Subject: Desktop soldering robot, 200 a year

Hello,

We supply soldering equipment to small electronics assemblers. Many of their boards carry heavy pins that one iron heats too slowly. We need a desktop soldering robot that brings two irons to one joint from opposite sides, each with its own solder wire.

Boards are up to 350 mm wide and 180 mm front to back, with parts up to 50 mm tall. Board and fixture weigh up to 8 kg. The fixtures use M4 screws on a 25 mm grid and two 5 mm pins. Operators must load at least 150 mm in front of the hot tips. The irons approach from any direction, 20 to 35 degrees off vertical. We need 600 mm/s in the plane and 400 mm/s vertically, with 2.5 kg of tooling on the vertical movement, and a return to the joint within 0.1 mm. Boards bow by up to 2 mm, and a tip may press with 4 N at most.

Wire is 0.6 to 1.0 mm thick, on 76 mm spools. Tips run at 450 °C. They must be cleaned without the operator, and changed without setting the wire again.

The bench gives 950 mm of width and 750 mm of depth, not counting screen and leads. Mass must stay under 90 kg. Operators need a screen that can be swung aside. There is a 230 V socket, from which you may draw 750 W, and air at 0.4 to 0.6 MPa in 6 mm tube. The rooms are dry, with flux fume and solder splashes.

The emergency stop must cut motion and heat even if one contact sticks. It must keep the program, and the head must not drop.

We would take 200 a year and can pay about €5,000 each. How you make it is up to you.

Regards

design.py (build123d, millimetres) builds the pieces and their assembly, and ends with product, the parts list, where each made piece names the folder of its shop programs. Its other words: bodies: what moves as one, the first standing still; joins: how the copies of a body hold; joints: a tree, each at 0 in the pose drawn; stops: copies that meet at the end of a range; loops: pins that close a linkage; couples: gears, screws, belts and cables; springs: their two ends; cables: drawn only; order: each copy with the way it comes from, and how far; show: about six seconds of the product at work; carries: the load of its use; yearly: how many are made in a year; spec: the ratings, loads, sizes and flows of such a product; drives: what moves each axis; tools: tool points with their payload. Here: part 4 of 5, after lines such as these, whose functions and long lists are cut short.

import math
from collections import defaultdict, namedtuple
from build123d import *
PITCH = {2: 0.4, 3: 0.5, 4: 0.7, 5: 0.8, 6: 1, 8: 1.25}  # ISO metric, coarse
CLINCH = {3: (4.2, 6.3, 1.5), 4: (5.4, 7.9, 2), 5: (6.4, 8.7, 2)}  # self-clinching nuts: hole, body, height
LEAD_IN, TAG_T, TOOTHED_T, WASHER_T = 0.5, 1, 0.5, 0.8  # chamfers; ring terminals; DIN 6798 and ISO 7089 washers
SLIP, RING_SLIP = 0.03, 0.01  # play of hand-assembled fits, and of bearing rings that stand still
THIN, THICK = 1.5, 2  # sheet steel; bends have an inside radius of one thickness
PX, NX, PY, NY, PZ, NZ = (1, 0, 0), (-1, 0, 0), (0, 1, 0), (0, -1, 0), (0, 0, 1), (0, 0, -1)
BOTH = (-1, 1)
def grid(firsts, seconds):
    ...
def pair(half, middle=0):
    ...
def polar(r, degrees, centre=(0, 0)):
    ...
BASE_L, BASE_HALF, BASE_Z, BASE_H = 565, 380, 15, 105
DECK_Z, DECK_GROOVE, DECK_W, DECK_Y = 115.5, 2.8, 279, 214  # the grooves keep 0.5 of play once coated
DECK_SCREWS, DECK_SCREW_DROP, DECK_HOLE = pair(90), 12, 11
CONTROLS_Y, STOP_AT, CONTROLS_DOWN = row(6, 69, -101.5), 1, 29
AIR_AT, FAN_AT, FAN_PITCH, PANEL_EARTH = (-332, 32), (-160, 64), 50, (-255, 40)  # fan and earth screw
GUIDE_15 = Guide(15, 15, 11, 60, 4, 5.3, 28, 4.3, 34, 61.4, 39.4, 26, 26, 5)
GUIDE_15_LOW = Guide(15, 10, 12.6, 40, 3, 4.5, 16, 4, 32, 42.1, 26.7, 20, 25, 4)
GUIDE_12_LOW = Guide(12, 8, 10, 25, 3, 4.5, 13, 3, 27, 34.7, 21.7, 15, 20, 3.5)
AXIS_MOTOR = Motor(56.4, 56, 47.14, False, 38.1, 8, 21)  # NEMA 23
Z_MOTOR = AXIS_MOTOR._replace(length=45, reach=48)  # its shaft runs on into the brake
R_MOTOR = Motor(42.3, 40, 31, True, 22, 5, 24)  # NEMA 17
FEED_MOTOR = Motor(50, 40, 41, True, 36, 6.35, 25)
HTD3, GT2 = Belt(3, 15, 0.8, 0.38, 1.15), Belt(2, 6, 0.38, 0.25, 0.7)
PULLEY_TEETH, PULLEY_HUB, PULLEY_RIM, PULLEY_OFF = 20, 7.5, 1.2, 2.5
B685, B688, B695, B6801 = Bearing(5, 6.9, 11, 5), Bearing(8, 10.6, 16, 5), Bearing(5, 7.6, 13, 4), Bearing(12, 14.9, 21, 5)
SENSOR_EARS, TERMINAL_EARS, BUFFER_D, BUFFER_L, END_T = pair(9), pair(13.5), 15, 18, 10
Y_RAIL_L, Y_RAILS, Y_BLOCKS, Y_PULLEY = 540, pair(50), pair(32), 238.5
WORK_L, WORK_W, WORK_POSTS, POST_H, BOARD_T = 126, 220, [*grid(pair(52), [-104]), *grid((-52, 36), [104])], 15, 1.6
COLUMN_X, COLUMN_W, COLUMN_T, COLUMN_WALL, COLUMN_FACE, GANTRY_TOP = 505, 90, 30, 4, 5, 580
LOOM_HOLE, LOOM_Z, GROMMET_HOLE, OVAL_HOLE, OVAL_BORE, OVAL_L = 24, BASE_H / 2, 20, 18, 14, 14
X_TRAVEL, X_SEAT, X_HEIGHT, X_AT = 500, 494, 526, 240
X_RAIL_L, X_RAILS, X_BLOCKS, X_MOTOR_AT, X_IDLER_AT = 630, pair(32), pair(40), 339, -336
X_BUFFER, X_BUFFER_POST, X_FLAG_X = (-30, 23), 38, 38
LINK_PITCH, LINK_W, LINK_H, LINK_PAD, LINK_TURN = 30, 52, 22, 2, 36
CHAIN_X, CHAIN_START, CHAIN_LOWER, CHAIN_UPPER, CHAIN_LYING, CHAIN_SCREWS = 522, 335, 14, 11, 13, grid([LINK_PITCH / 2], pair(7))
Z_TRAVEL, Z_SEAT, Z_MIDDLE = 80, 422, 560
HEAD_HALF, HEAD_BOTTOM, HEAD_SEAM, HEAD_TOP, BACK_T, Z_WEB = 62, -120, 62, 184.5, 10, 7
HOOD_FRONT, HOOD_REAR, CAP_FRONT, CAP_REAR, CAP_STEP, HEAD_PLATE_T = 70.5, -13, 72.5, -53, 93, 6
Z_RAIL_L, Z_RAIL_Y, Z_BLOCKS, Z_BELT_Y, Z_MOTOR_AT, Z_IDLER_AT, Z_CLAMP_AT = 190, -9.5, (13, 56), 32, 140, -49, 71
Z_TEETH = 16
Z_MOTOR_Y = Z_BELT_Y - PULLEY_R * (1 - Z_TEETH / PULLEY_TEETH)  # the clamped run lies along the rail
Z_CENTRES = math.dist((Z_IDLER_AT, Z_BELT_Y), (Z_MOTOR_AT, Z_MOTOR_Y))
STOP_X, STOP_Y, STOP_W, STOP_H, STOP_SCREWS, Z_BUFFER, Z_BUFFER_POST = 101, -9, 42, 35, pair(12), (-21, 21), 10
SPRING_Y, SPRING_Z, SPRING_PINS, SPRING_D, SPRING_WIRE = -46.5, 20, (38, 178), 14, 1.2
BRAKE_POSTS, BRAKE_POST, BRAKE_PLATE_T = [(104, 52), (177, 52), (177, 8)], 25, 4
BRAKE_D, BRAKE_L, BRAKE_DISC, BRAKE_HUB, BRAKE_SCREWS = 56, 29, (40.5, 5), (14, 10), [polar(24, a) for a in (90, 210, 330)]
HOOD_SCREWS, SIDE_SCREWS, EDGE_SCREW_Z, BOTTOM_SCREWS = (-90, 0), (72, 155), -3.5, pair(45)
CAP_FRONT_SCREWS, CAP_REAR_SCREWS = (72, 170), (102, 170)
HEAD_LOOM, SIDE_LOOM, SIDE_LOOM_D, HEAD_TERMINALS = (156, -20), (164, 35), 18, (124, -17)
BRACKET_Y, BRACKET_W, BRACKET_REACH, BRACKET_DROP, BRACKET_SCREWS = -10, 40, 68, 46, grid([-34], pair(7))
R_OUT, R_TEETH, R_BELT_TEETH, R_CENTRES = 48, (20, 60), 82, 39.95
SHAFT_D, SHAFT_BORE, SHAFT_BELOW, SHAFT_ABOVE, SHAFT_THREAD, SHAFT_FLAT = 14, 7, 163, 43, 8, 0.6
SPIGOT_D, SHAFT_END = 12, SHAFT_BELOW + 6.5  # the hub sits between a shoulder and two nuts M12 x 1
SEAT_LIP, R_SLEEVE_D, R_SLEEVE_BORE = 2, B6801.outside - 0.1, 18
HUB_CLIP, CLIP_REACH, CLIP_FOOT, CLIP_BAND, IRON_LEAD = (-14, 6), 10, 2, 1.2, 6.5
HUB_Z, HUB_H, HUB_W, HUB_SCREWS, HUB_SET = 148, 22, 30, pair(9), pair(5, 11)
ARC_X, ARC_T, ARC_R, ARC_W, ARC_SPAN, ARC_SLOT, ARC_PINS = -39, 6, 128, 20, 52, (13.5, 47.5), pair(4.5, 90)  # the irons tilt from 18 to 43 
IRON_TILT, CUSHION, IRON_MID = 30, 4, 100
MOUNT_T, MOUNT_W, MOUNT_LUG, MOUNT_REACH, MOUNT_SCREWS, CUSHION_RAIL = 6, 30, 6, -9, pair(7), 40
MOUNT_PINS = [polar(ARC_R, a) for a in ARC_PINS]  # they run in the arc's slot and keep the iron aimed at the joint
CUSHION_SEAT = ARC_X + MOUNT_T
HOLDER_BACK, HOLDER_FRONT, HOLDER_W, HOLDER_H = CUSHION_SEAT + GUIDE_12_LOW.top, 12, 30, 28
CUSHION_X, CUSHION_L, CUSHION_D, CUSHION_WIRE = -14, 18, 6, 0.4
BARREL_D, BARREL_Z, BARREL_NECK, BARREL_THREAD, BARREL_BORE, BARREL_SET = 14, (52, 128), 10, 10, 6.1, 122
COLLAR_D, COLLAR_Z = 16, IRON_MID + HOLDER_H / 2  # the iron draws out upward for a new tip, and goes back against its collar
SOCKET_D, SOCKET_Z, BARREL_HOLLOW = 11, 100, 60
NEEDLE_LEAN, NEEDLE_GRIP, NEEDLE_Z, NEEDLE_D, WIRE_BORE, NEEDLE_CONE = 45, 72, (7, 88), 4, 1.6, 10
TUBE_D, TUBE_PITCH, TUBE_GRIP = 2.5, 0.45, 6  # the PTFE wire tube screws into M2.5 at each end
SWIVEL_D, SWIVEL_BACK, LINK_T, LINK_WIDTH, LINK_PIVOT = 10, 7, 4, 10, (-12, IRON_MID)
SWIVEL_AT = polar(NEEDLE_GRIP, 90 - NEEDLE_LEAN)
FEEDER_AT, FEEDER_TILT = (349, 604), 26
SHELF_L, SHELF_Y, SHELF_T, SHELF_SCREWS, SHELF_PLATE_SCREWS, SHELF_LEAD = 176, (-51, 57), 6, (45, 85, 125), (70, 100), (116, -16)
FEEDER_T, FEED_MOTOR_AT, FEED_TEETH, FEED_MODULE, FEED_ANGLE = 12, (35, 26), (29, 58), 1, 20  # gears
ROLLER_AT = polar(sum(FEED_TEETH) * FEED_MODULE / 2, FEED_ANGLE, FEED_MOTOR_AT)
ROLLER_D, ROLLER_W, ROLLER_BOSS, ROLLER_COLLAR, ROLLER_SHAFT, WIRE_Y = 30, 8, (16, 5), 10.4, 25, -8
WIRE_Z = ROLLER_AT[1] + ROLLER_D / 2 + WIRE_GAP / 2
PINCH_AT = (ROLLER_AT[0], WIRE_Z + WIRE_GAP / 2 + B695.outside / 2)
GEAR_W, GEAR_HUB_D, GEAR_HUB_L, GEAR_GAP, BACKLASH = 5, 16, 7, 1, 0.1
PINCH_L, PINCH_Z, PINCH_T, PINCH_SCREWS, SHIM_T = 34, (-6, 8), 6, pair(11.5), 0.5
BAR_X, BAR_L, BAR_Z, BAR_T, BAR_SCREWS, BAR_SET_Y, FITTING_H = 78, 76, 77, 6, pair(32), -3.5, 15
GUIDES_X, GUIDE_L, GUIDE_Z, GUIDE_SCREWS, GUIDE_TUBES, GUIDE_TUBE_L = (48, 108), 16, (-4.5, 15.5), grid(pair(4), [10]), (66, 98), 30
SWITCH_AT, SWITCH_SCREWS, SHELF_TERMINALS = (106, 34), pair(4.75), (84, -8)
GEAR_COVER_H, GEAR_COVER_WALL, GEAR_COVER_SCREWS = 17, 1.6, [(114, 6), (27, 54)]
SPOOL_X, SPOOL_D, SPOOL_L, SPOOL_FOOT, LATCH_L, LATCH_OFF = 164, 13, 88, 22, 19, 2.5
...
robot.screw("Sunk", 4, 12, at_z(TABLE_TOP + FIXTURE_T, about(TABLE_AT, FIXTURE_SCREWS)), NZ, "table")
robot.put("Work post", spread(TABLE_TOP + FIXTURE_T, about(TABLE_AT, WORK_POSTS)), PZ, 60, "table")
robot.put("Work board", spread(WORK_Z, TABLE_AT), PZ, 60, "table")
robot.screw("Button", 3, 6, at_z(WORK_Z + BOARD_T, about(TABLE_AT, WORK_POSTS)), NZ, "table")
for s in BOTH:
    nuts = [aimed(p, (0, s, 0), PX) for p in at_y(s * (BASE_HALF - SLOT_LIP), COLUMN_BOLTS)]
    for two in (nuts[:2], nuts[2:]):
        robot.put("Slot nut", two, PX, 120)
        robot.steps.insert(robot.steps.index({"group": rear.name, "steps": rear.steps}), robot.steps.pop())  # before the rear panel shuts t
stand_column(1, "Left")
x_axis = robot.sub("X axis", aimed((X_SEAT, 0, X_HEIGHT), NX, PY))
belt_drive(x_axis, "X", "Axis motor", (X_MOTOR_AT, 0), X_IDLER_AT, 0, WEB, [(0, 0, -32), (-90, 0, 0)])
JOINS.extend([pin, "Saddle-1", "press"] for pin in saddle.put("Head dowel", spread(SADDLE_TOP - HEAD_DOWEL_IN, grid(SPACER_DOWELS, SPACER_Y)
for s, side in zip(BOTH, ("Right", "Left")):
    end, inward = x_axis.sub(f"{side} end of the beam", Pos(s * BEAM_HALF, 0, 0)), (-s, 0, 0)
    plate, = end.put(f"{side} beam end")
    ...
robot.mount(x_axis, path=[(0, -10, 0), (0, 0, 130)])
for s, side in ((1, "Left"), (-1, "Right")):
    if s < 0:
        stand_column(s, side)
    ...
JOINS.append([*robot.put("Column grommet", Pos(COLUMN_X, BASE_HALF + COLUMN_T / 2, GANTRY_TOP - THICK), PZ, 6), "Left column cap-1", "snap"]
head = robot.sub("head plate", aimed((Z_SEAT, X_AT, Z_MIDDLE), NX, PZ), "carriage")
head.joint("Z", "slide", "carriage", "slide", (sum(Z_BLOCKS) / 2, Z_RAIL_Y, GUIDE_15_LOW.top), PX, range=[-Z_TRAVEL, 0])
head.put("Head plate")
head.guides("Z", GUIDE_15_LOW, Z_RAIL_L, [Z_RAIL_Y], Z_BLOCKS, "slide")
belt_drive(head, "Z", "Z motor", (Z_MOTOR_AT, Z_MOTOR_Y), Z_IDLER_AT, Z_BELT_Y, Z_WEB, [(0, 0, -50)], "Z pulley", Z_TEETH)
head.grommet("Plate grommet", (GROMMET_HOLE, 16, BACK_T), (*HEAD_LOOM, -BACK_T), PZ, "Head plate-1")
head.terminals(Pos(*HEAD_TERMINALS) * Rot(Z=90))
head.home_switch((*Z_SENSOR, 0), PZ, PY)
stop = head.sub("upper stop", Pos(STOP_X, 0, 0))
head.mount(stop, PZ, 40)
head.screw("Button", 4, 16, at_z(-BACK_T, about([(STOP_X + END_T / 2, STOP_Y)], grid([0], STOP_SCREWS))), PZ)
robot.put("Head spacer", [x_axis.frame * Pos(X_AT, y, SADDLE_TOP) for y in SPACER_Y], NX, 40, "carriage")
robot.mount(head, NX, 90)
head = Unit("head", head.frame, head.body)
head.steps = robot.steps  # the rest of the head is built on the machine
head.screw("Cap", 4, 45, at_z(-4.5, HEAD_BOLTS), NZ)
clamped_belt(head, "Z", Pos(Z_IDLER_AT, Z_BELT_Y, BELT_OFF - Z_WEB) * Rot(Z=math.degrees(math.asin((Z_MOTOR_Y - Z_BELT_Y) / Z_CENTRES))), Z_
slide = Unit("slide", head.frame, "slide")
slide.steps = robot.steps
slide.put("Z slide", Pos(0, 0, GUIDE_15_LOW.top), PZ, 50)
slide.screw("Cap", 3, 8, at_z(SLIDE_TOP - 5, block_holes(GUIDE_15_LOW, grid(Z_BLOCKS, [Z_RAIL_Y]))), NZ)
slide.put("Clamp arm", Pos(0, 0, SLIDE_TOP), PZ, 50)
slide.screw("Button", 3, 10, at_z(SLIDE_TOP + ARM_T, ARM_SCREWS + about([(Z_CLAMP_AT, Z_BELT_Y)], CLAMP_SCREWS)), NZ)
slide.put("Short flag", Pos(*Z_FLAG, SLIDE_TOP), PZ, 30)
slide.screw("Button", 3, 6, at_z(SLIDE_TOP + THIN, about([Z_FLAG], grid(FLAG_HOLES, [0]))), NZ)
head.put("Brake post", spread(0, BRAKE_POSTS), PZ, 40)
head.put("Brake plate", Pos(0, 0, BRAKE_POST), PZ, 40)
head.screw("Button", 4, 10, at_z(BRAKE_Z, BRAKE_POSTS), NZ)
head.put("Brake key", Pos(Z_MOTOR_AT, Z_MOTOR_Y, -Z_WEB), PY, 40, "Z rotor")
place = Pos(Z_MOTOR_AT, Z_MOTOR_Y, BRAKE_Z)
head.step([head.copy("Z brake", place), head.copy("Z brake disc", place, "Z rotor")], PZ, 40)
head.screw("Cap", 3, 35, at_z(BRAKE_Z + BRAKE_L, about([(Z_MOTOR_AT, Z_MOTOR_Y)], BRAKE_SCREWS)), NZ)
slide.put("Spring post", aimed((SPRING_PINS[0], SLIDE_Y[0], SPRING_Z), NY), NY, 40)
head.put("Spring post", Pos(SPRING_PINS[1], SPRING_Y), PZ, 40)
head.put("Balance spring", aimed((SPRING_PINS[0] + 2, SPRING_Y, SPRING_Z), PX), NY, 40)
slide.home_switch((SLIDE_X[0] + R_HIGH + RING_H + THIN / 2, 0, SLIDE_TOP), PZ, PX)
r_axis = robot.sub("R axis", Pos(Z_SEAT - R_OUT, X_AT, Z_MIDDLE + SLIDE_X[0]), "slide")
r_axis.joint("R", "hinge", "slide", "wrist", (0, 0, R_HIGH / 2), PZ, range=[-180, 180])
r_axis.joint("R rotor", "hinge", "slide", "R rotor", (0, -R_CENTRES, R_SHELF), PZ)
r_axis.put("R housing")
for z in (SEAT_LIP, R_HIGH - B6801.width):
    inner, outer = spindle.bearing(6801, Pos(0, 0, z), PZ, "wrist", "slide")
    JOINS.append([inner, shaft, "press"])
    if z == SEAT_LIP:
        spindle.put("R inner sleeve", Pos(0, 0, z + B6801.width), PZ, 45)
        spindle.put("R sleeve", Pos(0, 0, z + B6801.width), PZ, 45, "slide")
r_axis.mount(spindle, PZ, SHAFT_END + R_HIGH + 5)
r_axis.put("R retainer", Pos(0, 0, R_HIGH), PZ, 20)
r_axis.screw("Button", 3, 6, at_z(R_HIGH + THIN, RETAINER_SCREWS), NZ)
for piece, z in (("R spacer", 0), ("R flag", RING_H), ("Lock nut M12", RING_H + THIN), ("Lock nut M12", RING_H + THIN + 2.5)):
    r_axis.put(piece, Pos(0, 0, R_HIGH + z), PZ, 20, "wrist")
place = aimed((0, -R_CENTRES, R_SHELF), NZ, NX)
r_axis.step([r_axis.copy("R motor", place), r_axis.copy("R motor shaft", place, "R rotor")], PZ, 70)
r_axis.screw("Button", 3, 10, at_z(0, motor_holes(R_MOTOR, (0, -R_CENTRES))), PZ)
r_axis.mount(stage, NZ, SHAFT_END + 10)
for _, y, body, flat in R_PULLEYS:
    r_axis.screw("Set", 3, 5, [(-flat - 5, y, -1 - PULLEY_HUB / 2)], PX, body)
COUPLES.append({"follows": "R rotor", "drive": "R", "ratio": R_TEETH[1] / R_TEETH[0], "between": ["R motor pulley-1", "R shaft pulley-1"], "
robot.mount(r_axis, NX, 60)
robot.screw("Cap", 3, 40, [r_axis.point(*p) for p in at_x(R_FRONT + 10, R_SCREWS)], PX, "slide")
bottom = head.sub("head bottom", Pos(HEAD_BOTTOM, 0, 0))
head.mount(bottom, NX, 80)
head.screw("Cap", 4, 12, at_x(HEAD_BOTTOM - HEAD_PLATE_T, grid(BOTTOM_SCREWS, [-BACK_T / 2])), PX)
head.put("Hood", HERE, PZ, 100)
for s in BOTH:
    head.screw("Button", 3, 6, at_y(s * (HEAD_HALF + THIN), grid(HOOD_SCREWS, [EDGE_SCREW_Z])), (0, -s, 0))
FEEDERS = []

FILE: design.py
for n, s in enumerate(BOTH, 1):
    edge = X_AT + s * (HEAD_HALF + HEAD_PLATE_T)
    feeder = robot.sub(f"feeder {n}", Pos(FEEDER_AT[0], edge - SHELF_Y[s < 0], FEEDER_AT[1]) * Rot(Y=FEEDER_TILT - 90), "carriage")
    FEEDERS.append(feeder)
    roller, rotor, pinch = f"feed roller {n}", f"feed rotor {n}", f"pinch roller {n}"
    line = at_y(0, [polar(1, FEED_ANGLE)])[0]
    on_motor, on_roller = aimed(at_y(0, [FEED_MOTOR_AT])[0], PY, line) * Rot(Z=180), aimed(at_y(0, [ROLLER_AT])[0], PY, line)
    plate, = feeder.put("Feeder plate")
    for z in (SEAT_LIP, FEEDER_T - B688.width):
        inner, outer = feeder.bearing(688, on_roller * Pos(0, 0, z), PY, roller, "carriage")
        JOINS.extend([[outer, plate, "press"], [inner, f"Feed roller-{n}", "press"]])
    feeder.put("Feed roller", on_roller, NY, 40, roller)
    square = aimed(on_motor.position, PY, PX)
    feeder.step([feeder.copy("Feed motor", square), feeder.copy("Feed motor shaft", on_motor, rotor)], NY, 50)
    feeder.screw("Button", 3, 12, at_y(2 - FEED_MOTOR.length, about([FEED_MOTOR_AT], motor_ties(FEED_MOTOR))), PY)  # they come in the motor
    feeder.screw("Cap", 3, 12, at_y(FEEDER_T - 4, motor_holes(FEED_MOTOR, FEED_MOTOR_AT)), NY)
    for piece, place, body, shaft in (("Feed pinion", on_motor, rotor, FEED_MOTOR.shaft), ("Feed gear", on_roller, roller, B688.bore)):
        place = place * Pos(0, 0, FEEDER_T + GEAR_GAP)
        feeder.put(piece, place, PY, 30, body)
        feeder.screw("Set", 3, 5, [(place * Pos(shaft / 2 + 4.5, 0, GEAR_W + GEAR_HUB_L / 2)).position], -Plane(place).x_dir, body)
    feeder.put("Gear cover", Pos(0, FEEDER_T, 0), PY, 30)
    feeder.screw("Cap", 3, 8, at_y(FEEDER_T + 3, GEAR_COVER_SCREWS), NY)
    feeder.put("Pinch slide", Pos(*at_y(0, [PINCH_AT])[0]), NY, 50)
    feeder.screw("Cap", 3, 12, at_y(-PINCH_T, about([PINCH_AT], grid(PINCH_SCREWS, [1]))), PY)
    on_pinch = aimed(at_y(-PINCH_T, [PINCH_AT])[0], NY)
    feeder.put("Shim", on_pinch, NY, 50)
    feeder.bearing(695, on_pinch * Pos(0, 0, SHIM_T), NY, "carriage", pinch)
    feeder.put("Shim", on_pinch * Pos(0, 0, SHIM_T + B695.width), NY, 50)
    feeder.screw("Button", 5, 10, at_y(-PINCH_T - B695.width - 2 * SHIM_T, [PINCH_AT]), PY)
    for x, start, outward, tube in zip(GUIDES_X, GUIDE_TUBES, (NX, PX), ("Guide tube", "Inlet tube")):
        guide = feeder.sub(f"guide {n} at {x}", Pos(x, 0, WIRE_Z))
        guide.put("Guide block")
        guide.put(tube, aimed((start - x, WIRE_Y, 0), outward), PX, 40)
        guide.screw("Set", 3, 5, [(0, WIRE_Y - NEEDLE_D / 2 - 5, 0)], PY)
        feeder.mount(guide, NY, 50)
        feeder.screw("Cap", 3, 20, at_y(-FITTING_H, about([(x, WIRE_Z)], GUIDE_SCREWS)), PY)
    feeder.put("Gap bar", Pos(BAR_X, 0, BAR_Z), NY, 50)
    feeder.screw("Cap", 3, 20, at_y(-FITTING_H, about([(BAR_X, BAR_Z)], grid(BAR_SCREWS, [0]))), PY)
    feeder.screw("Set", 4, 10, [(PINCH_AT[0], BAR_SET_Y, PINCH_AT[1] + PINCH_Z[1] + 10)], NZ)
    feeder.put("Wire switch", Pos(*at_y(0, [SWITCH_AT])[0]), NY, 50)
    feeder.screw("Cap", 2, 16, at_y(-10, about([SWITCH_AT], grid(SWITCH_SCREWS, [0]))), PY)
    shelf = feeder.sub(f"shelf {n}")
    shelf.put("Feeder shelf")
    shelf.grommet("Shelf grommet", (9, 6, SHELF_T), (*SHELF_LEAD, 0), NZ, f"Feeder shelf-{n}")
    shelf.terminals(Pos(*SHELF_TERMINALS))
    feeder.mount(shelf, NZ, 20)
    feeder.screw("Button", 4, 12, at_z(-SHELF_T, grid(SHELF_PLATE_SCREWS, [FEEDER_T / 2])), PZ)
    feeder.put("Spool pin", Pos(SPOOL_X, WIRE_Y, 0), PZ, 100)
    feeder.screw("Button", 5, 16, [(SPOOL_X, WIRE_Y, -SHELF_T)], PZ)
    feeder.put("Spool latch", Pos(SPOOL_X + LATCH_OFF, WIRE_Y, SPOOL_L), PZ, 20)
    feeder.screw("Cap", 3, 20, [(SPOOL_X, WIRE_Y, SPOOL_L + LATCH_L - 4)], NZ)
    side = Unit(feeder.name, head.frame, head.body)
    side.steps = feeder.steps
    side.put("Head side", Pos(0, s * (HEAD_HALF + HEAD_PLATE_T / 2), 0), (0, -s, 0), 20)
    side.grommet("Side grommet", (SIDE_LOOM_D, 14, HEAD_PLATE_T), at_y(s * HEAD_HALF, [SIDE_LOOM])[0], (0, s, 0), f"Head side-{n}")
    side.screw("Button", 3, 12, at_y(s * HEAD_HALF, shelf_screws()), (0, s, 0))
    robot.mount(feeder, (0, s, 0), 40)
    head.screw("Button", 3, 12, at_y(s * (HEAD_HALF + HEAD_PLATE_T), grid(SIDE_SCREWS, [EDGE_SCREW_Z])), (0, -s, 0))
    for name, body, spot in ((f"feed {n}", roller, ROLLER_AT), (rotor, rotor, FEED_MOTOR_AT), (pinch, pinch, PINCH_AT)):
        feeder.joint(name, "hinge", "carriage", body, at_y(0, [spot])[0], PY)
    COUPLES.append({"follows": rotor, "drive": f"feed {n}", "ratio": -FEED_TEETH[1] / FEED_TEETH[0], "between": [f"Feed pinion-{n}", f"Feed gear-{n}"]})
cap = head.sub("head cap")
cap.put("Head cap")
cap.grommet("Head grommet", (GROMMET_HOLE, 16, THIN), (*HEAD_LOOM, CAP_REAR), NZ, "Head cap-1")
cap.clinch(3, at_z(CAP_REAR, about([(chain_bracket_x(), BRACKET_Y)], BRACKET_SCREWS)), PZ, "Head cap-1")
cap.put("Chain bracket", Pos(chain_bracket_x(), BRACKET_Y, CAP_REAR - THIN), NZ, 20)
cap.screw("Button", 3, 5, at_z(CAP_REAR - THIN - THICK, about([(chain_bracket_x(), BRACKET_Y)], BRACKET_SCREWS)), PZ)
head.mount(cap, PX, 200)
CAP_EDGES = pair(HEAD_HALF + HEAD_PLATE_T / 2)
head.screw("Button", 3, 6, at_z(CAP_FRONT + THIN, grid(CAP_FRONT_SCREWS, CAP_EDGES)), NZ)
head.screw("Button", 3, 6, at_z(CAP_REAR - THIN, grid(CAP_REAR_SCREWS, CAP_EDGES)), PZ)

# arc and irons; the origin is the joint that they solder
wrist = r_axis.sub("irons", Pos(0, 0, -SHAFT_BELOW - HUB_Z) * Rot(Z=180), "wrist")
wrist.put("Tilt arc", Pos(ARC_X, 0, 0))
wrist.put("Arc hub", Pos(0, 0, HUB_Z), PX, 20)
wrist.screw("Cap", 4, 12, at_x(ARC_X - ARC_T, grid(HUB_SCREWS, [HUB_Z + HUB_H / 2])), PX)
for s in BOTH:
    wrist.put("Lead clip", aimed((HUB_CLIP[0], s * HUB_W / 2, HUB_Z + HUB_CLIP[1]), (0, s, 0), (-s, 0, 0)), (0, s, 0), 20)
    wrist.screw("Button", 4, 10, [(HUB_CLIP[0], s * (HUB_W / 2 + CLIP_FOOT), HUB_Z + HUB_CLIP[1])], (0, -s, 0))
IRONS, STOPS = [], []
SPRINGS = [{"copy": "Balance spring-1", "from": ["slide", head.point(SPRING_PINS[0] + 2, SPRING_Y, SPRING_Z)], "to": ["carriage", head.point(SPRING_PINS[1] - 2, SPRING_Y, SPRING_Z)]}]
for n, s in enumerate(BOTH, 1):
    body = f"iron {n}"
    mount = wrist.sub(f"iron mount {n}", Rot(X=s * IRON_TILT))
    on_rail = aimed((CUSHION_SEAT, 0, CUSHION_RAIL_Z), PX, PZ)
    bracket, = mount.put("Iron mount")
    JOINS.extend([pin, bracket, "press"] for pin in mount.put("Dowel", [aimed(p, NX) for p in at_x(CUSHION_SEAT, MOUNT_PINS)], NX, 20))
    mount.put("Cushion rail", on_rail, PX, 40)
    mount.screw("Cap", 3, 8, [(CUSHION_SEAT + GUIDE_12_LOW.h - GUIDE_12_LOW.sink, 0, CUSHION_RAIL_Z + z) for z in rail_holes(GUIDE_12_LOW, CUSHION_RAIL)], NX)
    carriage, = mount.put("Cushion block", on_rail * Pos(IRON_MID - CUSHION_RAIL_Z, 0, 0), NZ, 60, body)
    foot, = mount.put("Cushion stop", Pos(ARC_X, 0, MOUNT_LOW), NZ, 20)
    mount.screw("Button", 3, 8, at_z(MOUNT_LOW - THICK, grid([ARC_X + MOUNT_T / 2], MOUNT_SCREWS)), PZ)
    holder, = mount.put("Iron holder", Pos(0, 0, IRON_MID), PX, 40, body)
    mount.screw("Cap", 3, 30, [(HOLDER_FRONT - 5, y, z) for z, y in block_holes(GUIDE_12_LOW, [(IRON_MID, 0)])], NX, body)
    spring, = mount.put("Cushion spring", Pos(CUSHION_X, 0, MOUNT_HIGH - CUSHION_L), PX, 40)
    pin, = mount.screw("Button", 3, 20, [(CUSHION_X, 0, MOUNT_HIGH + MOUNT_LUG)], NZ)
    iron = mount.sub(body, body=body)
    iron.put("Iron barrel")
    iron.put("Iron socket", HERE, PZ, 40)
    iron.screw("Set", 3, 3, [((SOCKET_D - 0.1) / 2 + 3, 0, BARREL_SET)], NX)
    iron.step([iron.copy(part) for part in ("Iron tip", "Heater", "Heater stem")], NZ, 70)
    iron.put("Tip sleeve", HERE, NZ, 70)
    lean, outward, inward = Rot(Y=NEEDLE_LEAN), (0, -s, 0), (0, s, 0)
    needle = mount.sub(f"needle {n}", body=body)
    needle.put("Needle swivel", lean * aimed((0, 0, NEEDLE_GRIP), outward, PZ))
    needle.put("Wire needle", lean, Plane(lean).z_dir, 80)
    needle.screw("Set", 3, 5, at_y(s * (NEEDLE_D / 2 + 5), [SWIVEL_AT]), outward)
    pivot, swivel = at_y(-s * HOLDER_W / 2, [LINK_PIVOT, SWIVEL_AT])
    needle.put("Needle link", aimed(pivot, outward, Vector(swivel) - Vector(pivot)), outward, 10)
    needle.put("Thumb screw", aimed(swivel, outward) * Pos(0, 0, LINK_T), outward, 20)
    mount.mount(needle, outward, 50)
    mount.put("Washer M4", aimed(pivot, outward) * Pos(0, 0, LINK_T), outward, 20, body)
    mount.screw("Cap", 4, 12, at_y(-s * (HOLDER_W / 2 + LINK_T + WASHER_T), [LINK_PIVOT]), inward, body)
    wrist.mount(mount, PX, 90)
    clamp = Unit(wrist.name, mount.frame, wrist.body)
    clamp.steps = wrist.steps
    clamp.put("Washer M4", aimed((ARC_X - ARC_T, 0, ARC_R), NX), NX, 20)
    clamp.screw("Cap", 4, 12, [(ARC_X - ARC_T - WASHER_T, 0, ARC_R)], PX)
    mount.joint(f"cushion {n}", "slide", "wrist", body, (HOLDER_BACK, 0, IRON_MID), PZ, range=[0, CUSHION])
    STOPS += [{"joint": f"cushion {n}", "at": 0, "between": [carriage, foot]}, {"joint": f"cushion {n}", "at": CUSHION, "between": [holder, pin]}]
    SPRINGS.append({"copy": spring, "from": [body, mount.point(CUSHION_X, 0, MOUNT_HIGH - CUSHION_L)], "to": ["wrist", mount.point(CUSHION_X, 0, MOUNT_HIGH)]})
    IRONS.append(iron)
robot.mount(wrist, path=[(0, 0, -35), (-200, 0, 0)])
for below in (2.5, 5):
    robot.put("Lock nut M12", wrist.frame * Pos(0, 0, HUB_Z - below), body="wrist", path=[(0, 0, -8), (-120, 0, 0)])
robot.screw("Set", 4, 6, [wrist.point(SPIGOT_D / 2 - SHAFT_FLAT + 6, 0, HUB_Z + z) for z in HUB_SET], PX, "wrist")
for iron in IRONS:  # the way that they also take at a tip change
    robot.mount(iron, iron.way(PZ), COLLAR_Z + 26)
    robot.put("Thumb screw", iron.frame * aimed(((BARREL_D - SLIP) / 2 + 10, 0, IRON_MID), PX), NX, 20, iron.body)

# cable chain
CHAIN_LINKS = CHAIN_LOWER + 180 // LINK_TURN - 1 + CHAIN_UPPER


def link_heading(k, x=0):
    """How far link k has turned up from the beam when the carriage has moved by x."""
    return min(max(LINK_TURN * (k + 1 - CHAIN_LOWER + x / (2 * LINK_PITCH)), 0), 180)


def link_bend(k, x=0):
    return link_heading(k, x) - link_heading(k - 1, x)


CHAIN, place = [], aimed((CHAIN_X, CHAIN_START, GANTRY_TOP + LINK_PAD + LINK_H / 2), PZ, NY)
for k in range(CHAIN_LINKS):
    place = place * Rot(Y=-link_bend(k))
    CHAIN.append(Unit("link", place, "frame" if k < CHAIN_LYING else "carriage" if k == CHAIN_LINKS - 1 else f"link {k}"))
    if CHAIN_LYING <= k < CHAIN_LINKS - 1:
        CHAIN[k].joint(f"chain {k}", "hinge", CHAIN[k - 1].body, CHAIN[k].body, (0, 0, 0), NY, range=[-2 - link_bend(k), LINK_TURN + 4 - link_bend(k)], limp=True)
    place = place * Pos(LINK_PITCH, 0, 0)
links = [robot.step([link.copy("Chain link" if 0 < k < CHAIN_LINKS - 1 else "Chain end")], in_place="threaded")[0] for k, link in enumerate(CHAIN)]
JOINS.extend([b, a, "linked"] for a, b in zip(links, links[1:CHAIN_LYING]))
robot.screw("Button", 4, 8, [CHAIN[0].point(*p) for p in at_z(2 - LINK_H / 2, CHAIN_SCREWS)], NZ)
robot.screw("Button", 4, 10, [CHAIN[-1].point(*p) for p in at_z(-LINK_H / 2 - LINK_PAD - THICK, CHAIN_SCREWS)], NZ, "carriage")
robot.put("Nut M4", [CHAIN[-1].frame * p for p in spread(2 - LINK_H / 2, CHAIN_SCREWS)], NZ, 25, "carriage")

# monitor arm, monitor and mouse
wall = robot.sub("arm", Pos(ARM_X, -BASE_HALF - COLUMN_T, ARM_Z))
arm = wall.sub("link", Pos(0, -ARM_OUT, 0) * Rot(Z=ARM_ANGLE), "arm")
knuckle = arm.sub("knuckle", Pos(ARM_L, 0, 0) * Rot(Z=SCREEN_ANGLE - ARM_ANGLE), "knuckle")
fork = knuckle.sub("fork", Pos(0, KNUCKLE_L, 0), "screen")
screen = fork.sub("screen", Pos(0, FORK_L, FORK_RISE) * Rot(Y=SCREEN_ROLL))
robot.step([wall.copy("Arm bracket"), arm.copy("Arm link"), knuckle.copy("Arm knuckle"), fork.copy("Arm fork")], NY, 60)
robot.screw("Button", 5, 10, [wall.point(*p) for p in at_y(-5, WALL_SCREWS)], PY)
front = Pos(0, SCREEN_BULGE + SCREEN_T, 0)
robot.step([screen.copy("Monitor"), screen.copy("Monitor bezel", front), screen.copy("Monitor screen", front)], screen.way(PY), 60)
robot.screw("Button", 4, 12, [screen.point(*p) for p in at_y(-VESA_T, VESA)], screen.way(PY), "screen")
place = aimed((COLUMN_X + COLUMN_W / 2, -BASE_HALF - COLUMN_T / 2, COLUMN_CLIP_Z), PX, PY)
robot.put("Column clip", place, PX, 20)
robot.screw("Button", 4, 6, [(place * Pos(0, 0, CLIP_FOOT)).position], NX)
TIE_X = ARM_L - 34
JOINS.append([*robot.put("Cable tie", arm.frame * Pos(TIE_X, 0, 0), body="arm", in_place="tied"), "Arm link-1", "tie"])
STRAIGHT = ARM_ANGLE - SCREEN_ANGLE - 90  # the swivel at which the screen is square to the arm
arm.joint("monitor arm", "hinge", "frame", "arm", (0, 0, 0), PZ, range=[180 - ARM_ANGLE, 360 - ARM_ANGLE], holds_by=["Arm bracket-1", "Arm link-1"], after={"monitor swivel": STRAIGHT})
knuckle.joint("monitor swivel", "hinge", "arm", "knuckle", (0, 0, 0), PZ, range=pair(90, STRAIGHT), holds_by=["Arm link-1", "Arm knuckle-1"], after={"monitor arm": 270 - ARM_ANGLE})
fork.joint("monitor tilt", "hinge", "knuckle", "screen", (0, 0, 0), PX, range=[-15, 15], holds_by=["Arm knuckle-1", "Arm fork-1"], after={"monitor swivel": STRAIGHT})
place = Pos(*MOUSE_AT, DECK_Z + THICK) * Rot(Z=MOUSE_ANGLE)
robot.step([robot.copy(f"Mouse {part}", place) for part in ("body", "band", "shell", "wheel")], PZ, 60)
JOINS.append(["Mouse body-1", "Right deck-1", "rests"])

# ================================================================ cables and tubes
CABLES = []


def on(unit, *points):
    return [(unit.body, Vector(unit.point(*p))) for p in points]


def laid(d, stations):
    """Straight runs between the stations, with a bend of about three diameters at each."""
    out = [(*stations[0], stations[1][1] - stations[0][1])]
    for (_, a), (body, b), (_, c) in zip(stations, stations[1:], stations[2:]):
        reach = min(3.2 * d * math.tan(math.radians((b - a).get_angle(c - b)) / 2), 0.49 * (b - a).length, 0.49 * (c - b).length)
        if reach > 0.5:
            out.append((body, b - (b - a).normalized() * reach, b - a))
        out.append((body, b + (c - b).normalized() * reach, c - b))
    return out + [(*stations[-1], stations[-1][1] - stations[-2][1])]


def hung(stations):
    """A free loop through the stations."""
    points = [p for _, p in stations]
    runs = [(b - a).normalized() for a, b in zip(points, points[1:])]
    return [(*station, a + b) for station, a, b in zip(stations, runs[:1] + runs, runs + runs[-1:])]


def cable(d, colour, through):
    CABLES.append({"d": d, "finish": f"{colour} plastic",
                   "through": [[body, [round(v, 1) for v in p], [round(v, 3) for v in way.normalized()]] for body, p, way in through]})


def wire(d, colour, *corners):
    cable(d, colour, laid(d, on(robot, *corners)))


# The gantry's leads: iron 1, Z motor, R motor, feeders 1 and 2, switches and brake, iron 2, and the monitor's two; their places in each passage.
IN_BUSH = [(-3.3, -6.8), (-2.5, 2), (2.5, 2), (-7.8, -2.8), (-7.8, 2.8), (0, 7.5), (3.3, -6.8), (-4.3, 7), (4.3, 7)]
IN_CAP = [(-9, -3.3), (7, 4.9), (7, -4.9), (2.5, -4.5), (2.5, 4.5), (2.5, 0), (-9, 3.3), (10.5, 2.3), (10.5, -2.3)]
IN_CHAIN = [6.5, 17, 12.3, -11.2, -16.8, -6.2, -0.5]
IN_HEAD = {0: (-3.3, -3), 1: (-4.9, 2.9), 2: (4.9, 2.9), 5: (0, 5.2), 6: (3.3, -3)}
HEAD_LOOPS = {0: (119, 62, 171, -97), 1: (124, 42, 154, -91), 2: (124, 42, 150, -87), 5: (124, 42, 150, -82), 6: (124, 58, 170, -90)}  # low, out, high, back


def up_column(k):
    """From the left bay through the side, and up inside the left column to its grommet."""
    (u, v), middle = IN_BUSH[k], BASE_HALF + COLUMN_T / 2
    x, y, z, top = COLUMN_X + u, middle + 3 - 0.4 * v, BASE_Z + LOOM_Z + v, (COLUMN_X + IN_CAP[k][0], middle - IN_CAP[k][1])
    return [(x, 290, z), (x, y, z), (x, y, 200), (*top, 400), (*top, GANTRY_TOP + 4)]


def to_carriage(d, k, *start):
    """From the base up the column and along the chain."""
    (u, v), lane = IN_CAP[k], IN_CHAIN[k]
    return (laid(d, on(robot, *start, *up_column(k))) + hung(on(robot, (511 + u, 374 - v, 605), (CHAIN_X + lane, 340, 600)))[:1]
            + [(link.body, Vector(link.point(LINK_PITCH / 2, lane, 0)), Vector(link.way(PX))) for link in CHAIN[:1] + CHAIN[CHAIN_LYING - 1:]])


def under_channel(k):
    """From driver k over to the left bay."""
    x, lane = DRIVER_X[k], 434 + 4.5 * k
    return [(x, -300, 93), (x, -300, 110), (x + 24, -285, 104), (x + 24, -225, 66), (x + 24, -202 + 4 * k, 60), (lane, -202 + 4 * k, 60),
            (lane, -150, 60), (lane, -105, 24), (lane, 115, 24), (lane, 170, 64), (lane, 200, 64)]


def off_chain(d, k, *corners):
    """Straight out of the chain's end, and round the corners behind the head."""
    return laid(d, on(CHAIN[-1], *[(along, IN_CHAIN[k], 0) for along in (0, LINK_PITCH + LINK_H / 2)]) + on(head, *corners))[1:-1]


def head_loop(k):
    """From the chain's end in a loop to the cap's grommet."""
    (u, v), (low, out, high, back) = IN_HEAD[k], HEAD_LOOPS[k]
    x, y = HEAD_LOOM[0] + u, HEAD_LOOM[1] + v
    return off_chain(IRON_LEAD, k, (low, out, Z_SEAT - CHAIN_X - IN_CHAIN[k]), (high, out, back), (x, y, back), (x, y, 0))


def into_head(k, *onward):
    """Through the cap's grommet."""
    u, v = IN_HEAD[k]
    return on(head, *[(HEAD_LOOM[0] + u, HEAD_LOOM[1] + v, z) for z in (-58, -48, *onward)])


def plug(board, socket, high):
    """From a socket on a circuit board straight up."""
    return [(*about([board], [socket])[0], z) for z in (BASE_Z + BOARD_POST + BOARD_T, high)]


def stop_plug(name, high):
    u, v = STOP_SOCKETS[name]
    return plug(STOP_BOARD_AT, (v, -u), high)


DRIVER_X = [x for x, _ in DRIVERS]

# mains and earth
cable(7, "black", hung(on(robot, (610, -309.5, 62), (613, -309.5, 62), (629, -298, 44), (622, -265, 10), (600, -230, 3.5))))
wire(2.5, "brown", (543, -305, 62), (512, -305, 62), (512, -305, 28))
wire(2.5, "blue", (543, -315, 56), (512, -315, 56), (512, -315, 28))
wire(2.5, "green", (543, -290, 54), (518, -290, 54), (518, -290, 16))
wire(2.5, "green", (564, -262, 40), (548, -262, 40), (536, -284, 30), (516, -290, 30), (516, -290, 16))
DECK_TAGS = [(BASE_L - THICK - 1, s * DECK_Y - 8, DECK_Z - DECK_SCREW_DROP) for s in BOTH]
wire(2.5, "green", DECK_TAGS[0], (548, -222, 104), (545, -240, 60), (536, -280, 36), (515, -288, 36), (515, -288, 16))
wire(2.5, "green", DECK_TAGS[1], (552, 206, 104), (556, 200, 22), (556, -250, 22), (536, -294, 24), (515, -292, 24), (515, -292, 16))
for x, y in HEATER_TERMINALS:  # the irons' earth cores
    wire(2.5, "green", (IRON_EARTH[0] - 8, y, BASE_Z + 1), (IRON_EARTH[0] - 8, y, 44), (x, y, 44), (x, y, BASE_Z + 9))
wire(6, "grey", (498, -310, 33), (498, -310, 56), (470, -285, 75), (470, -153, 75), (400.5, -153, 75), (400.5, -153, 33))
wire(6, "grey", (402, -143, 35), (430, -143, 35), (430, 87, 35), (402, 87, 35))
wire(5, "grey", (402, 77, 35), (422, 77, 35), (422, 38, 35), (329, 38, 35))
# 24 V rails through the stop board, and 12 V
wire(6, "red", *stop_plug("drive supply", 66), (150, -191, 66), (185, -191, 30), (345, -191, 30), (380, -191, 66), (400.5, -115, 66), (400.5, -115, 33))
wire(6, "red", *stop_plug("heater supply", 66), (155, -160, 66), (170, -105, 30), (170, 105, 30), (170, 125, 66), (400.5, 125, 66), (400.5, 125, 33))
for n, (s, centre) in enumerate(zip(BOTH, HEATER_BOARDS), 1):
    wire(5, "red", *stop_plug(f"heater {n}", 38 + 7 * n), *plug(centre, HEATER_SOCKETS["supply"], 38 + 7 * n)[::-1])
    wire(3, "white", *plug(centre, HEATER_SOCKETS["controller"], 66), (150, 212 + 2 * s, 66), (335 - 2 * s, 212 + 2 * s, 66), (335 - 2 * s, 240, 66), (335 - 2 * s, 240, 45))
    wire(5, "black", *plug(centre, HEATER_SOCKETS["iron"], 60), *[(HEATER_TERMINALS[n - 1][0], HEATER_TERMINALS[n - 1][1] + 6 * s, z) for z in (60, BASE_Z + 9)])
wire(5, "red", *stop_plug("drivers", 60), (60, -282, 108), (DRIVER_X[0], -282, 108), (DRIVER_X[0], -282, 93))
for a, b in zip(DRIVER_X, DRIVER_X[1:]):
    wire(4, "red", (a, -276, 93), (a, -276, 108), (b, -282, 108), (b, -282, 93))
wire(4, "black", (327.5, 19, 33), (327.5, 19, 50), (327.5, 110, 50), (290, 170, 78), (270, 240, 78), (270, 240, 60))
wire(4, "black", (400.5, 143, 33), (400.5, 143, 72), (420, 240, 72), (420, 240, 45))
wire(3, "black", (400.5, -124, 33), (400.5, -124, 86), (520, -160, 86), (520, -160, 64), (542, -160, 64))
# step and direction, panel, valve and Y switch
for k, x in enumerate(DRIVER_X):
    wire(4, "white", (350 + 10 * k, 240, 45), (350 + 10 * k, 240, 62), (350 + 10 * k, 178, 62), (x, 105, 50), (x, -110, 50), (x, -215, 107), (x, -253, 107), (x, -253, 93))

for k, place in enumerate(CONTROLS):
    back, x = [tuple(place.origin - place.z_dir * deep + Vector(0, 0, BASE_Z)) for deep in ((36, 46) if k == STOP_AT else (30, 42))], 4 + 2 * k
    onward = [(x, CONTROLS_Y[k], 48), (x, CONTROLS_Y[k] + 25, 30 + 3 * k), (x, 300, 30 + 3 * k), (60, 340 - 3 * k, 76), (335 + 4 * k, 325, 76), (335 + 4 * k, 322, 45)]
    wire(3, "black", *back, *(stop_plug("button", 62)[::-1] if k == STOP_AT else onward))
wire(3, "white", *stop_plug("controller", 50), (80, -120, 50), (80, 110, 50), (80, 315, 84), (360, 315, 84), (360, 315, 45))
wire(3, "black", (420, 300, 45), (420, 300, 92), (525, 150, 92), (525, 150, 77))
wire(3, "black", (93, -25, 94.5), (60, -25, 94.5), (40, -25, 107), (16, -13, 107), (16, -13, 66), (45, 20, 40), (90, 105, 40), (100, 305, 90), (375, 305, 90), (375, 305, 45))
for place, onward in zip(SOCKETS, ([(10, 320, 76), (120, 322, 70), (190, 320, 70), (190, 320, 60)], [(0, 220, 58), (20, 215, 72), (130, 225, 84), (310, 232, 84), (340, 260, 70), (340, 260, 45)])):
    wire(4, "grey", *[tuple(place.origin - place.z_dir * deep + Vector(0, 0, BASE_Z)) for deep in (10, 28)], *onward)  # to the computer, and to the controller
cable(5.5, "#e8702a", hung(on(robot, *[tuple(SOCKETS[0].origin + SOCKETS[0].z_dir * out + Vector(0, 0, BASE_Z)) for out in (30, 38)], (-150, 318, 90), (-172, 300, 68), (-145, 250, 44),
                              *[tuple(SOCKETS[1].origin + SOCKETS[1].z_dir * out + Vector(0, 0, BASE_Z)) for out in (42, 30)])))
# air
cable(6, "grey", hung(on(robot, (570, *AIR_AT), (586, *AIR_AT), (598, -316, 18), (594, -280, 3))))
wire(6, "blue", (553, *AIR_AT), (530, *AIR_AT), (512, -330, 64), (512, -279, 64))
wire(6, "blue", (512, -211, 64), (512, -185, 64), (487.6, -110, 35), (487.6, 50, 35), (525, 90, 35), (525, 117, 35))
wire(6, "blue", (525, 183, 35), (525, 215, 35), (470, JET[1], 90), (DROSS_TUBE_X, JET[1], 90), (DROSS_TUBE_X, JET[1], DECK_Z + JET[2]), (JET[0] - 4, JET[1], DECK_Z + JET[2]))
# motors
wire(5, "black", (DRIVER_X[5], -300, 93), (DRIVER_X[5], -300, 110), (455, -270, 110), (490, -130, 90), (521, -105, 38), (521, -28, 38))
wire(5, "black", *under_channel(4), (513, 280, 68.5), (513, 400, 68.5), (520, 401, 150), (521, 401, 488), (518.5, 385, 488), (518.5, 362, 488), (535, 345, 498))
wire(3, "black", (390, 310, 45), (390, 310, 64), (513, 310, 64), (513, 396, 64), (521, 390, 150), (522, 391, 470), (515, 391, 491), (515, 358, 491), (504, 358, 493), (470, 358, 493), (474, 339, 481), (492.5, 339, 484), (492.5, 339, 499))
cable(4, "black", to_carriage(4, 1, *under_channel(3)) + head_loop(1) + hung(into_head(1) + on(head, (152, -8, -36), (148, 2, -36))))
cable(4, "black", to_carriage(4, 2, *under_channel(2)) + head_loop(2) + hung(into_head(2, 5) + on(head, (162, -16, 30), (172, -10, 58), (164, 20, 66), (130, 22, 66), (106, -8, 64), (85, -36, 58)) + on(slide, (55, -52, 48), (37, -52, 48))))
# home switches of Z and R, and the brake
cable(4, "black", to_carriage(4, 5, (400, 290, 45), (400, 290, 62), (480, 265, 62)) + head_loop(5) + hung(into_head(5, 5) + on(head, (140, -22, 26), (124, -22, 18), (124, -22, 9))))
cable(3, "black", hung(on(head, (121.5, -25, 9), (121, -27, 20), (114, -34, 19), (104, -34.5, 6), (96, -33, 2), (90.5, -33, 1.5))))
cable(3, "black", hung(on(head, (124, -10, 9), (128, -9, 28), (128, -7, 52), (106, 8, 58), (98, 48, 54), (72, 52, 48), (66, 18, 46)) + on(slide, (47, 0, 34), (32, 0, 29))))
cable(3, "black", hung(on(head, (126.5, -19, 9), (128, -20, 26), (138, -16, 42), (Z_MOTOR_AT, -6, 43), (Z_MOTOR_AT, Z_MOTOR_Y - BRAKE_D / 2, 43))))
# feeders and irons
for k, feeder, turn, loop in zip((3, 4), FEEDERS, (off_chain(5, 3, (124, 50, -88), (90, 50, -88), (90, -10, -86)), []),
                                 ([(90, -10, -82), (86, -66, -52), (107, -100, -16)], [(120, 40, -78), (112, 80, -50), (120, 100, -12)])):
    cable(5, "black", to_carriage(5, k, *under_channel(k - 3)) + turn + hung(on(head, *loop) + on(feeder, (*SHELF_LEAD, -12), (*SHELF_LEAD, 2), (106, -12, 11), (94, -8, 7))))
for k, (x, y), iron, s in zip((0, 6), HEATER_TERMINALS, IRONS, BOTH):  # the leads hang side by side, in a loop that allows the Z stroke and half a turn each way
    u, side, high = IN_HEAD[k][0], -s * ((HUB_W + IRON_LEAD) / 2 + CLIP_BAND), HUB_Z + HUB_CLIP[1] + CLIP_REACH
    cable(IRON_LEAD, "black", to_carriage(IRON_LEAD, k, (x, y - 6 * s, BASE_Z + 9), (x, y - 6 * s, 74), (150, 195 - u, 74), (185, 195 - u, 36), (380, 195 - u, 36), (420, 195 - u, 72), (470 + u, 215 - u, 72))
          + head_loop(k) + hung(into_head(k, 5) + on(head, (161 + u, -34, 30), (164 + u, -56, 35), (164 + u, -72, 35))
                 + on(FEEDERS[0], *[(along, 38 - u, 19) for along in (104, 70, 5, -45)]) + on(head, (-70, -76 - u, 140), (-150, -62 - u, 195), (-205, -35 - u, 180), (-195, -10 - u, 135))
                 + on(wrist, (45, side / 2, high), (16, side, high), (HUB_CLIP[0] + 8, side, high), (HUB_CLIP[0] - 5, side, high), (HUB_CLIP[0] - 9, side, high), (HUB_CLIP[0] - 24, side - s * 6, high),
                      (-46, -s * 44, 170), (-36, -s * 78, 180), (-12, -s * 96, 174))
                 + on(iron, (0, 0, 168), (0, 0, BARREL_Z[1] + 26))))
for feeder, iron, s in zip(FEEDERS, IRONS, BOTH):
    cable(3.5, "white", hung(on(feeder, (77, -8, 9), (72, -9, 16), (60, -10, 16))))
    for x in (0, 5):
        cable(1.5, "white", hung(on(feeder, (84 + x, -6, 9), (88 + x, -5, 18), (102 + 2 * x, -5, 24), (103 + 2 * x, -5, 31))))
    ends = [(x, 0, z) for x, z in (polar(NEEDLE_Z[1] + out, 90 - NEEDLE_LEAN) for out in (30, 0, -TUBE_GRIP))]
    mouth = GUIDE_TUBES[0] - GUIDE_TUBE_L
    cable(TUBE_D, "white", hung(on(feeder, *[(x, WIRE_Y, WIRE_Z) for x in (mouth + TUBE_GRIP, mouth, 15)]) + on(head, (-20, s * 125, 140), (-70, s * 122, 215), (-150, s * 105, 275), (-215, s * 80, 225)) + on(iron, *ends)))
# monitor: power and video
for k, loop in enumerate(([(45, -30, -12), (104, -24, -18), (116, -24, 12), (134, -24, 46), (88, -24, 82), (48, -24, 56), (62, -26, -6), (44, -34, -50), (42, -16, -92), (50, 20, -88), (50, 26, -69)],
                          [(45, -30, -20), (108, -18, -24), (112, -18, 18), (86, -18, 42), (68, -20, 18), (68, -20, -20), (72, -34, -56), (62, -16, -92), (70, 20, -88), (70, 26, -69)])):
    z = 4 - 8 * k
    cable(4.5, "black", laid(4.5, on(robot, (255, 300 + 10 * k, 60), (255, 300 + 10 * k, 100), (500 + 6 * k, 245, 100), *up_column(7 + k)))
          + hung(on(robot, (534 + 3 * k, 380 + 4 * k, 602), (551 + 3 * k, 360 + 3 * k, 596 - 5 * k), (553, 330, 584 - 5 * k)))[:2] + laid(4.5, on(robot, (553, 300, 584 - 5 * k), (556, -401, 584 - 5 * k)))
          + hung(on(robot, (560, -418, 570), (565 - 5 * k, -416, 520), (556 - 7 * k, -419, 478 + 6 * k), (530, -422, 452 + 8 * k), (524, -418, 424 + z), (505, -415.5, 422 + z))
                 + on(arm, *[(x, -13.5, z) for x in (40, 55, TIE_X - 15, TIE_X)], (TIE_X + 12, -25, z)) + on(screen, *loop)))


# ================================================================ pieces
def made(material, finish, *names):
    return {name: {"folder": name.lower().replace(" ", "_"), "material": material, "finish": finish} for name in names}


def bought(name, material, finish, grams=None, threads=None, **words):
    return {"bought": name, "material": material, "finish": finish, **({"grams": grams} if grams else {}), **({"threads": threads} if threads else {}), **words}


def thread(male, m, points, way, length, pitch=None):
    return [{"male": male, "d": m, "pitch": pitch or PITCH[m], "from": list(p), "to": list(Vector(p) + Vector(way) * length)} for p in points]


def guide_pieces(axis, title, guide):
    return {f"{axis} rail": bought(title, "bearing steel", "ground steel"),
            f"{axis} block": bought(title, "bearing steel", "ground steel", {15: 180, 10: 59, 8: 34}[guide.h], thread(False, guide.screw, at_z(guide.top, block_holes(guide, [(0, 0)])), NZ, guide.deep))}


def motor_pieces(name, title, motor, grams):
    return {name: bought(title, "laminated steel", "black paint", grams,
                         motor.tapped and thread(False, 3, at_z(0, motor_holes(motor)), NZ, 4.5) + thread(False, 3, at_z(2 - motor.length, motor_ties(motor)), PZ, 14)),
            f"{name} shaft": bought(title, "stainless steel 303", "ground steel")}


def pulley_piece(title, bore, hub, m):
    return bought(title, "aluminium 6061", "aluminium", threads=thread(False, m, [(bore / 2, 0, PULLEY_HUB / 2)], PX, (hub - bore) / 2))


def standoff_piece(title, material, finish, m, height, stud):
    return bought(title, material, finish, threads=thread(True, m, ORIGIN, NZ, stud) + thread(False, m, [(0, 0, height)], NZ, 2 * m + 1))


ORIGIN, WHITE, SILVER = [(0, 0, 0)], "#f1f0f4 paint", "#bdbdc4 paint"
MONITOR, ARM, MOUSE_NAME = "21 inch LCD monitor 12 V 25 W, VESA 100", "monitor wall arm with friction torque hinges, VESA 100", "cordless mouse"
CHAIN_NAME, STOP_NAME, DRIVER_NAME = "cable drag chain 18 x 40, R48, 29 links", "low emergency stop switch 22 mm with yellow collar, 30 mm head, 2 NC", "microstepping driver 24 V 4.2 A"
HEATER_NAME = "soldering heater cartridge 24 V 150 W with iron-plated, tinned tip, thermocouple at the point and earthed sheath"
BRAKE_NAME = "spring-applied brake 1 N m, 24 V, bore 8, 56 x 29"
PIECES = {
    **made("aluminium 6063-T6", WHITE, "Right side", "Left side", "Console", "Y channel", "Right column", "Left column", "Beam", "Beam cover"),
    **made("aluminium 6061-T6", WHITE, "Y end plate", "Right beam end", "Left beam end", "Head side"),
    **made("aluminium 6061-T6", "aluminium", "Cross member", "Idler", "Tensioner", "Belt clamp", "Clamp jaw", "Table carrier", "Table riser", "Table", "Saddle", "Head spacer",
           "Head plate", "Z slide", "Z stop", "Head bottom", "R housing", "Arc hub", "Tilt arc", "Iron mount", "Iron holder", "Needle link",
           "Feeder shelf", "Feeder plate", "Pinch slide", "Gap bar", "Guide block", "Spool pin", "Spool latch"),
    **made("aluminium 6061-T6", "#85858c paint", "Fixture plate"),
    **made("steel DC01", WHITE, "Console cheek", "Right deck", "Left deck", "Rear panel", "Y cover strip", "Right column cap", "Left column cap",
           "Motor cover", "Hood", "Head cap", "Chain bracket"),
    **made("steel DC01", "zinc steel", "Floor hatch", "Dross box", "Dross cover", "Short flag", "Long flag", "R flag", "R retainer", "Clamp arm", "Cushion stop"),
    **made("mild steel S235", "zinc steel", "Floor plate", "Brake plate"),
    **made("stainless steel 303", "stainless steel", "Idler sleeve", "R sleeve", "R inner sleeve", "R spacer", "Iron barrel", "Tip sleeve", "Needle swivel", "Feed pinion"),
    **made("alloy steel 42CrMo4", "nickel", "Idler pin", "R shaft"),
    **made("stainless steel 304", "stainless steel", "Wire needle", "Guide tube", "Inlet tube"),
    **made("stainless steel 420", "stainless steel", "Feed roller"),
    **made("brass C360", "brass", "Feed gear"),
    **made("spring steel", "spring steel", "Balance spring", "Cushion spring"),
    **made("PA12", "white plastic", "Gear cover"),
    **made("FR4", "green plastic", "Heater board", "Stop board"),
    **guide_pieces("Y", f"profile rail 15 with two carriages, {Y_RAIL_L} long", GUIDE_15),
    **guide_pieces("X", f"profile rail miniature 15 with two carriages, {X_RAIL_L} long", GUIDE_15_LOW),
    **guide_pieces("Z", f"profile rail miniature 15 with two carriages, {Z_RAIL_L} long", GUIDE_15_LOW),
    **guide_pieces("Cushion", f"profile rail and carriage miniature 12, {CUSHION_RAIL} long", GUIDE_12_LOW),
    **motor_pieces("Axis motor", "NEMA 23 stepper motor, 56 long, 2.8 A, 1.2 N m", AXIS_MOTOR, 690),
    **motor_pieces("Z motor", "NEMA 23 stepper motor, 45 long, 2.8 A, 0.8 N m, keyed shaft 8 x 48", Z_MOTOR, 520),
    "Z brake": bought(BRAKE_NAME, "mild steel S235", "zinc steel", 305),
    "Z brake disc": bought(BRAKE_NAME, "steel", "blackened steel", 25),
    "Brake key": bought("parallel key DIN 6885 A 2 x 2 x 8", "steel C45", "ground steel"),
    **motor_pieces("R motor", "NEMA 17 stepper motor, 40 long, 1.7 A, 0.42 N m", R_MOTOR, 280),
    **motor_pieces("Feed motor", "50 mm stepper motor, 40 long, 1.5 A, 0.35 N m", FEED_MOTOR, 350),
    "Drive pulley": pulley_piece("timing pulley HTD 3M, 20 teeth, 15 mm belt, bore 8", AXIS_MOTOR.shaft, 17, 4),
    "Z pulley": pulley_piece(f"timing pulley HTD 3M, {Z_TEETH} teeth, 15 mm belt, bore 8", AXIS_MOTOR.shaft, 17, 4),
    "R motor pulley": pulley_piece("timing pulley GT2, 20 teeth, bore 5", R_MOTOR.shaft, 14, 3),
    "R shaft pulley": pulley_piece("timing pulley GT2, 60 teeth, bore 14", SHAFT_D, 23, 3),
    **{f"{axis} belt": bought(f"timing belt HTD 3M, 15 wide, steel cords, {2 * centres + (PULLEY_TEETH + teeth) * HTD3.pitch / 2:.0f} long", "rubber", "black rubber", flexible=True)
       for axis, centres, teeth in (("Y", 2 * Y_PULLEY, PULLEY_TEETH), ("X", X_MOTOR_AT - X_IDLER_AT, PULLEY_TEETH), ("Z", Z_CENTRES, Z_TEETH))},
    "R belt": bought(f"timing belt GT2, 6 wide, {R_BELT_TEETH} teeth", "rubber", "black rubber", flexible=True),
    **{f"Bearing {size} {part}": {"bought": f"BEARING {size}"} for size in (685, 688, 695, 6801) for part in ("inner", "outer")},
    **{name: {"bought": f"{ {'Cap': 'ISO4762', 'Button': 'ISO7380', 'Sunk': 'ISO10642', 'Set': 'ISO4026'}[kind]} M{m}x{length}",
              "finish": "stainless steel" if length in (12, 20) else "blackened steel"} for name, (kind, m, length) in SCREW_SIZES.items()},
    "Nut M4": {"bought": "ISO4032 M4"},
    **{f"Clinch nut M{m}": {"bought": f"CLINCH M{m}"} for m in CLINCH},
    "Toothed washer": bought("toothed lock washer DIN 6798 A 4.3", "spring steel", "zinc steel"),
    "Earth stud": {"bought": "STUD M4x8"},
    "Column sleeve": bought("spacer sleeve 6 x 4.2 x 21", "steel", "zinc steel"),
    "Dowel": {"bought": "ISO2338 5x12"},
    "Head dowel": {"bought": "ISO2338 4x40"},
    "Washer M4": {"bought": "ISO7089 M4"},
    "Idler washer": bought("small plain washer ISO 7092, 3.2 x 6 x 0.5", "steel", "zinc steel"),
    "Spring post": bought("anchor post for hooks, M4, plain neck 4 x 22", "stainless steel 303", "stainless steel", threads=thread(True, 4, ORIGIN, NZ, 8)),
    "Column clip": bought("nylon P-clip 9.5 mm, band 10 wide, M4", "PA6", "white plastic"),
    "Lead clip": bought("nylon P-clip 6.4 mm, band 10 wide, M4", "PA6", "black plastic"),
    **{name: bought(f"thin hexagon lock nut M{m} x 1", "brass", "nickel", threads=thread(False, m, ORIGIN, PZ, 2.5, 1))
       for name, m in (("Lock nut M12", 12), ("Panel nut M19", 19), ("Panel nut M22", 22))},
    "Slot nut": bought("T-slot nut, slot 6, M6", "steel", "zinc steel", threads=thread(False, 6, [(0, 0, 0.9)], NZ, 5.9)),
    "Shim": bought("bearing spacer washer 5 x 7.5 x 0.5", "steel", "ground steel"),
    "Thumb screw": bought("knurled thumb screw M4 x 10, head 12", "stainless steel 303", "stainless steel", threads=thread(True, 4, ORIGIN, NZ, 10)),
    "Board standoff": standoff_piece("hexagon standoff M3 x 10, male and female", "brass", "brass", 3, BOARD_POST, 5),
    "Work post": standoff_piece("nylon hexagon standoff M3 x 15, male and female", "PA6", "black plastic", 3, POST_H, 4),
    "Buffer post": standoff_piece(f"hexagon standoff M4 x {X_BUFFER_POST}, male and female", "steel", "zinc steel", 4, X_BUFFER_POST, 8),
    "Z buffer post": standoff_piece(f"hexagon standoff M4 x {Z_BUFFER_POST}, male and female", "steel", "zinc steel", 4, Z_BUFFER_POST, 6),
    "Brake post": standoff_piece(f"hexagon standoff M4 x {BRAKE_POST}, male and female", "steel", "zinc steel", 4, BRAKE_POST, 8),
    "Buffer": bought(f"polyurethane rubber stop buffer {BUFFER_D} x {BUFFER_L}, 90 Shore A, with M4 stud", "rubber", "black rubber", 3, thread(True, 4, ORIGIN, NZ, 8)),
    "Foot": bought("rubber foot 40 x 11 with steel stud M8 x 20", "rubber", "black rubber", 35, thread(True, 8, ORIGIN, PZ, 20)),
    "Hole plug": bought("snap-in hole plug 11 mm, wall 5", "LDPE", "black plastic"),
    "Deck plug": bought("snap-in hole plug 11 mm, wall 2", "LDPE", "white plastic"),
    **{name: bought("rubber grommet, hole {}, bore {}, panel {}".format(*sizes), "rubber", "black rubber") for name, sizes in GROMMETS.items()},
    "Column grommet": bought("oval rubber grommet, hole 32 x 18, bore 28 x 14, panel 2", "rubber", "black rubber"),
    "Chain link": bought(CHAIN_NAME, "PA6", "#1c1c24 plastic"),
    "Chain end": bought(CHAIN_NAME, "PA6", "#1c1c24 plastic"),
    "Cable tie": bought("cable tie 4 mm", "PA6", "black plastic"),
    "Home switch": bought("slotted optical switch 24 V", "PBT", "black plastic"),
    "Wire switch": bought("low-force lever microswitch 20 x 10, metal case", "PBT", "nickel"),
    "Iron tip": bought(HEATER_NAME, "copper", "chrome"),
    "Heater": bought(HEATER_NAME, "stainless steel 304", "stainless steel"),
    "Heater stem": bought(HEATER_NAME, "stainless steel 304", "stainless steel"),
    "Iron socket": bought("five-pole cartridge socket 8 A with keyed plug and strain relief", "PPS-GF40", "black plastic", 10),
    "Push button": bought("push button 19 mm, momentary, 24 V", "aluminium", "#26262b paint", 18, thread(True, 19, ORIGIN, NZ, 30, 1)),
    "Stop switch": bought(STOP_NAME, "PA6", "#f0c020 plastic", 30, thread(True, 22, ORIGIN, NZ, 36, 1)),
    "Stop mushroom": bought(STOP_NAME, "PA6", "#c81e32 plastic"),
    "Network socket": bought("network panel socket M8", "brass", "nickel", threads=thread(True, 8, ORIGIN, NZ, 10, 1)),
    "Network plug": bought("push-pull plug of the network lead", "PVC", "#e8702a plastic"),
    "Mains inlet": bought("IEC C14 inlet 250 V 10 A with two-pole switch and fuse T 10 A, snap-in", "PA6", "black plastic", 30),
    "Mains plug": bought("IEC C13 plug of the mains cord", "PVC", "black plastic"),
    "Terminal strip": bought("finger-safe terminal strip with fixing flanges, 2 poles, 450 V 24 A", "PA6", "black plastic"),
    "Loom bush": bought("flanged nylon cable bush, hole 24, 34 long", "PA6", "black plastic"),
    "Beam bush": bought("flanged nylon cable bush, hole 12, 14 long", "PA6", "black plastic"),
    "Terminal block": bought("pluggable terminal block with flanges, 7 poles, keyed, 8 A", "PA6", "white plastic"),
    "Earth tag": bought("ring terminal M4", "copper", "tin"),
    "Fan": bought("axial fan 60 mm, 24 V 2 W", "PBT", "black plastic"),
    "Supply 24 V": bought("enclosed power supply 230 V to 24 V 350 W", "aluminium", "aluminium", 800, thread(False, 4, at_z(0, SUPPLY_SCREWS), PZ, 5)),
    "Supply 12 V": bought("enclosed power supply 230 V to 12 V 100 W", "aluminium", "aluminium", 350, thread(False, 3, at_z(0, SMALL_SUPPLY_SCREWS), PZ, 5)),
    "Stepper driver": bought(DRIVER_NAME, "aluminium", "black paint", 280),
    "Driver terminals": bought(DRIVER_NAME, "PA6", "green plastic"),
    "Computer": bought("fanless industrial computer 12 V 30 W", "aluminium", "dark grey paint", 1100),
    "Motion controller": bought("six-axis motion controller 24 V 10 W", "aluminium", "dark grey paint", 450),
    "Cable duct": bought("slotted wiring duct 25 x 40", "PVC", "grey plastic"),
    "Air regulator": bought("air filter regulator with setting screw and automatic drain, 10 bar, 6 mm tube", "aluminium", "grey paint", 200),
    "Air valve": bought("solenoid air valve 3/2, 24 V 3 W, 6 mm tube", "aluminium", "aluminium", 140),
    "Air inlet": bought("bulkhead push-in fitting M12, 6 mm tube", "brass", "nickel", threads=thread(True, 12, ORIGIN, NZ, 14, 1)),
    "Air jet": bought("push-in fitting M5, 6 mm tube", "brass", "nickel", threads=thread(True, 5, ORIGIN, NZ, 4)),
    "Wire wool": bought("brass wool pad for tip cleaning", "brass wool", "brass", 25),
    "Arm bracket": bought(ARM, "aluminium", SILVER),
    "Arm link": bought(ARM, "aluminium", SILVER),
    "Arm knuckle": bought(ARM, "aluminium", SILVER),
    "Arm fork": bought(ARM, "aluminium", SILVER),
    "Monitor": bought(MONITOR, "ABS", "#85848f plastic", 2300, thread(False, 4, at_y(0, VESA), PY, 8)),
    "Monitor bezel": bought(MONITOR, "ABS", "#c8c8d0 plastic", 500),
    "Monitor screen": bought(MONITOR, "glass", "black plastic", 300),
    "Mouse body": bought(MOUSE_NAME, "ABS", "white plastic", 40),
    "Mouse band": bought(MOUSE_NAME, "ABS", "#8e8e96 plastic", 10),
    "Mouse shell": bought(MOUSE_NAME, "ABS", "white plastic", 30),
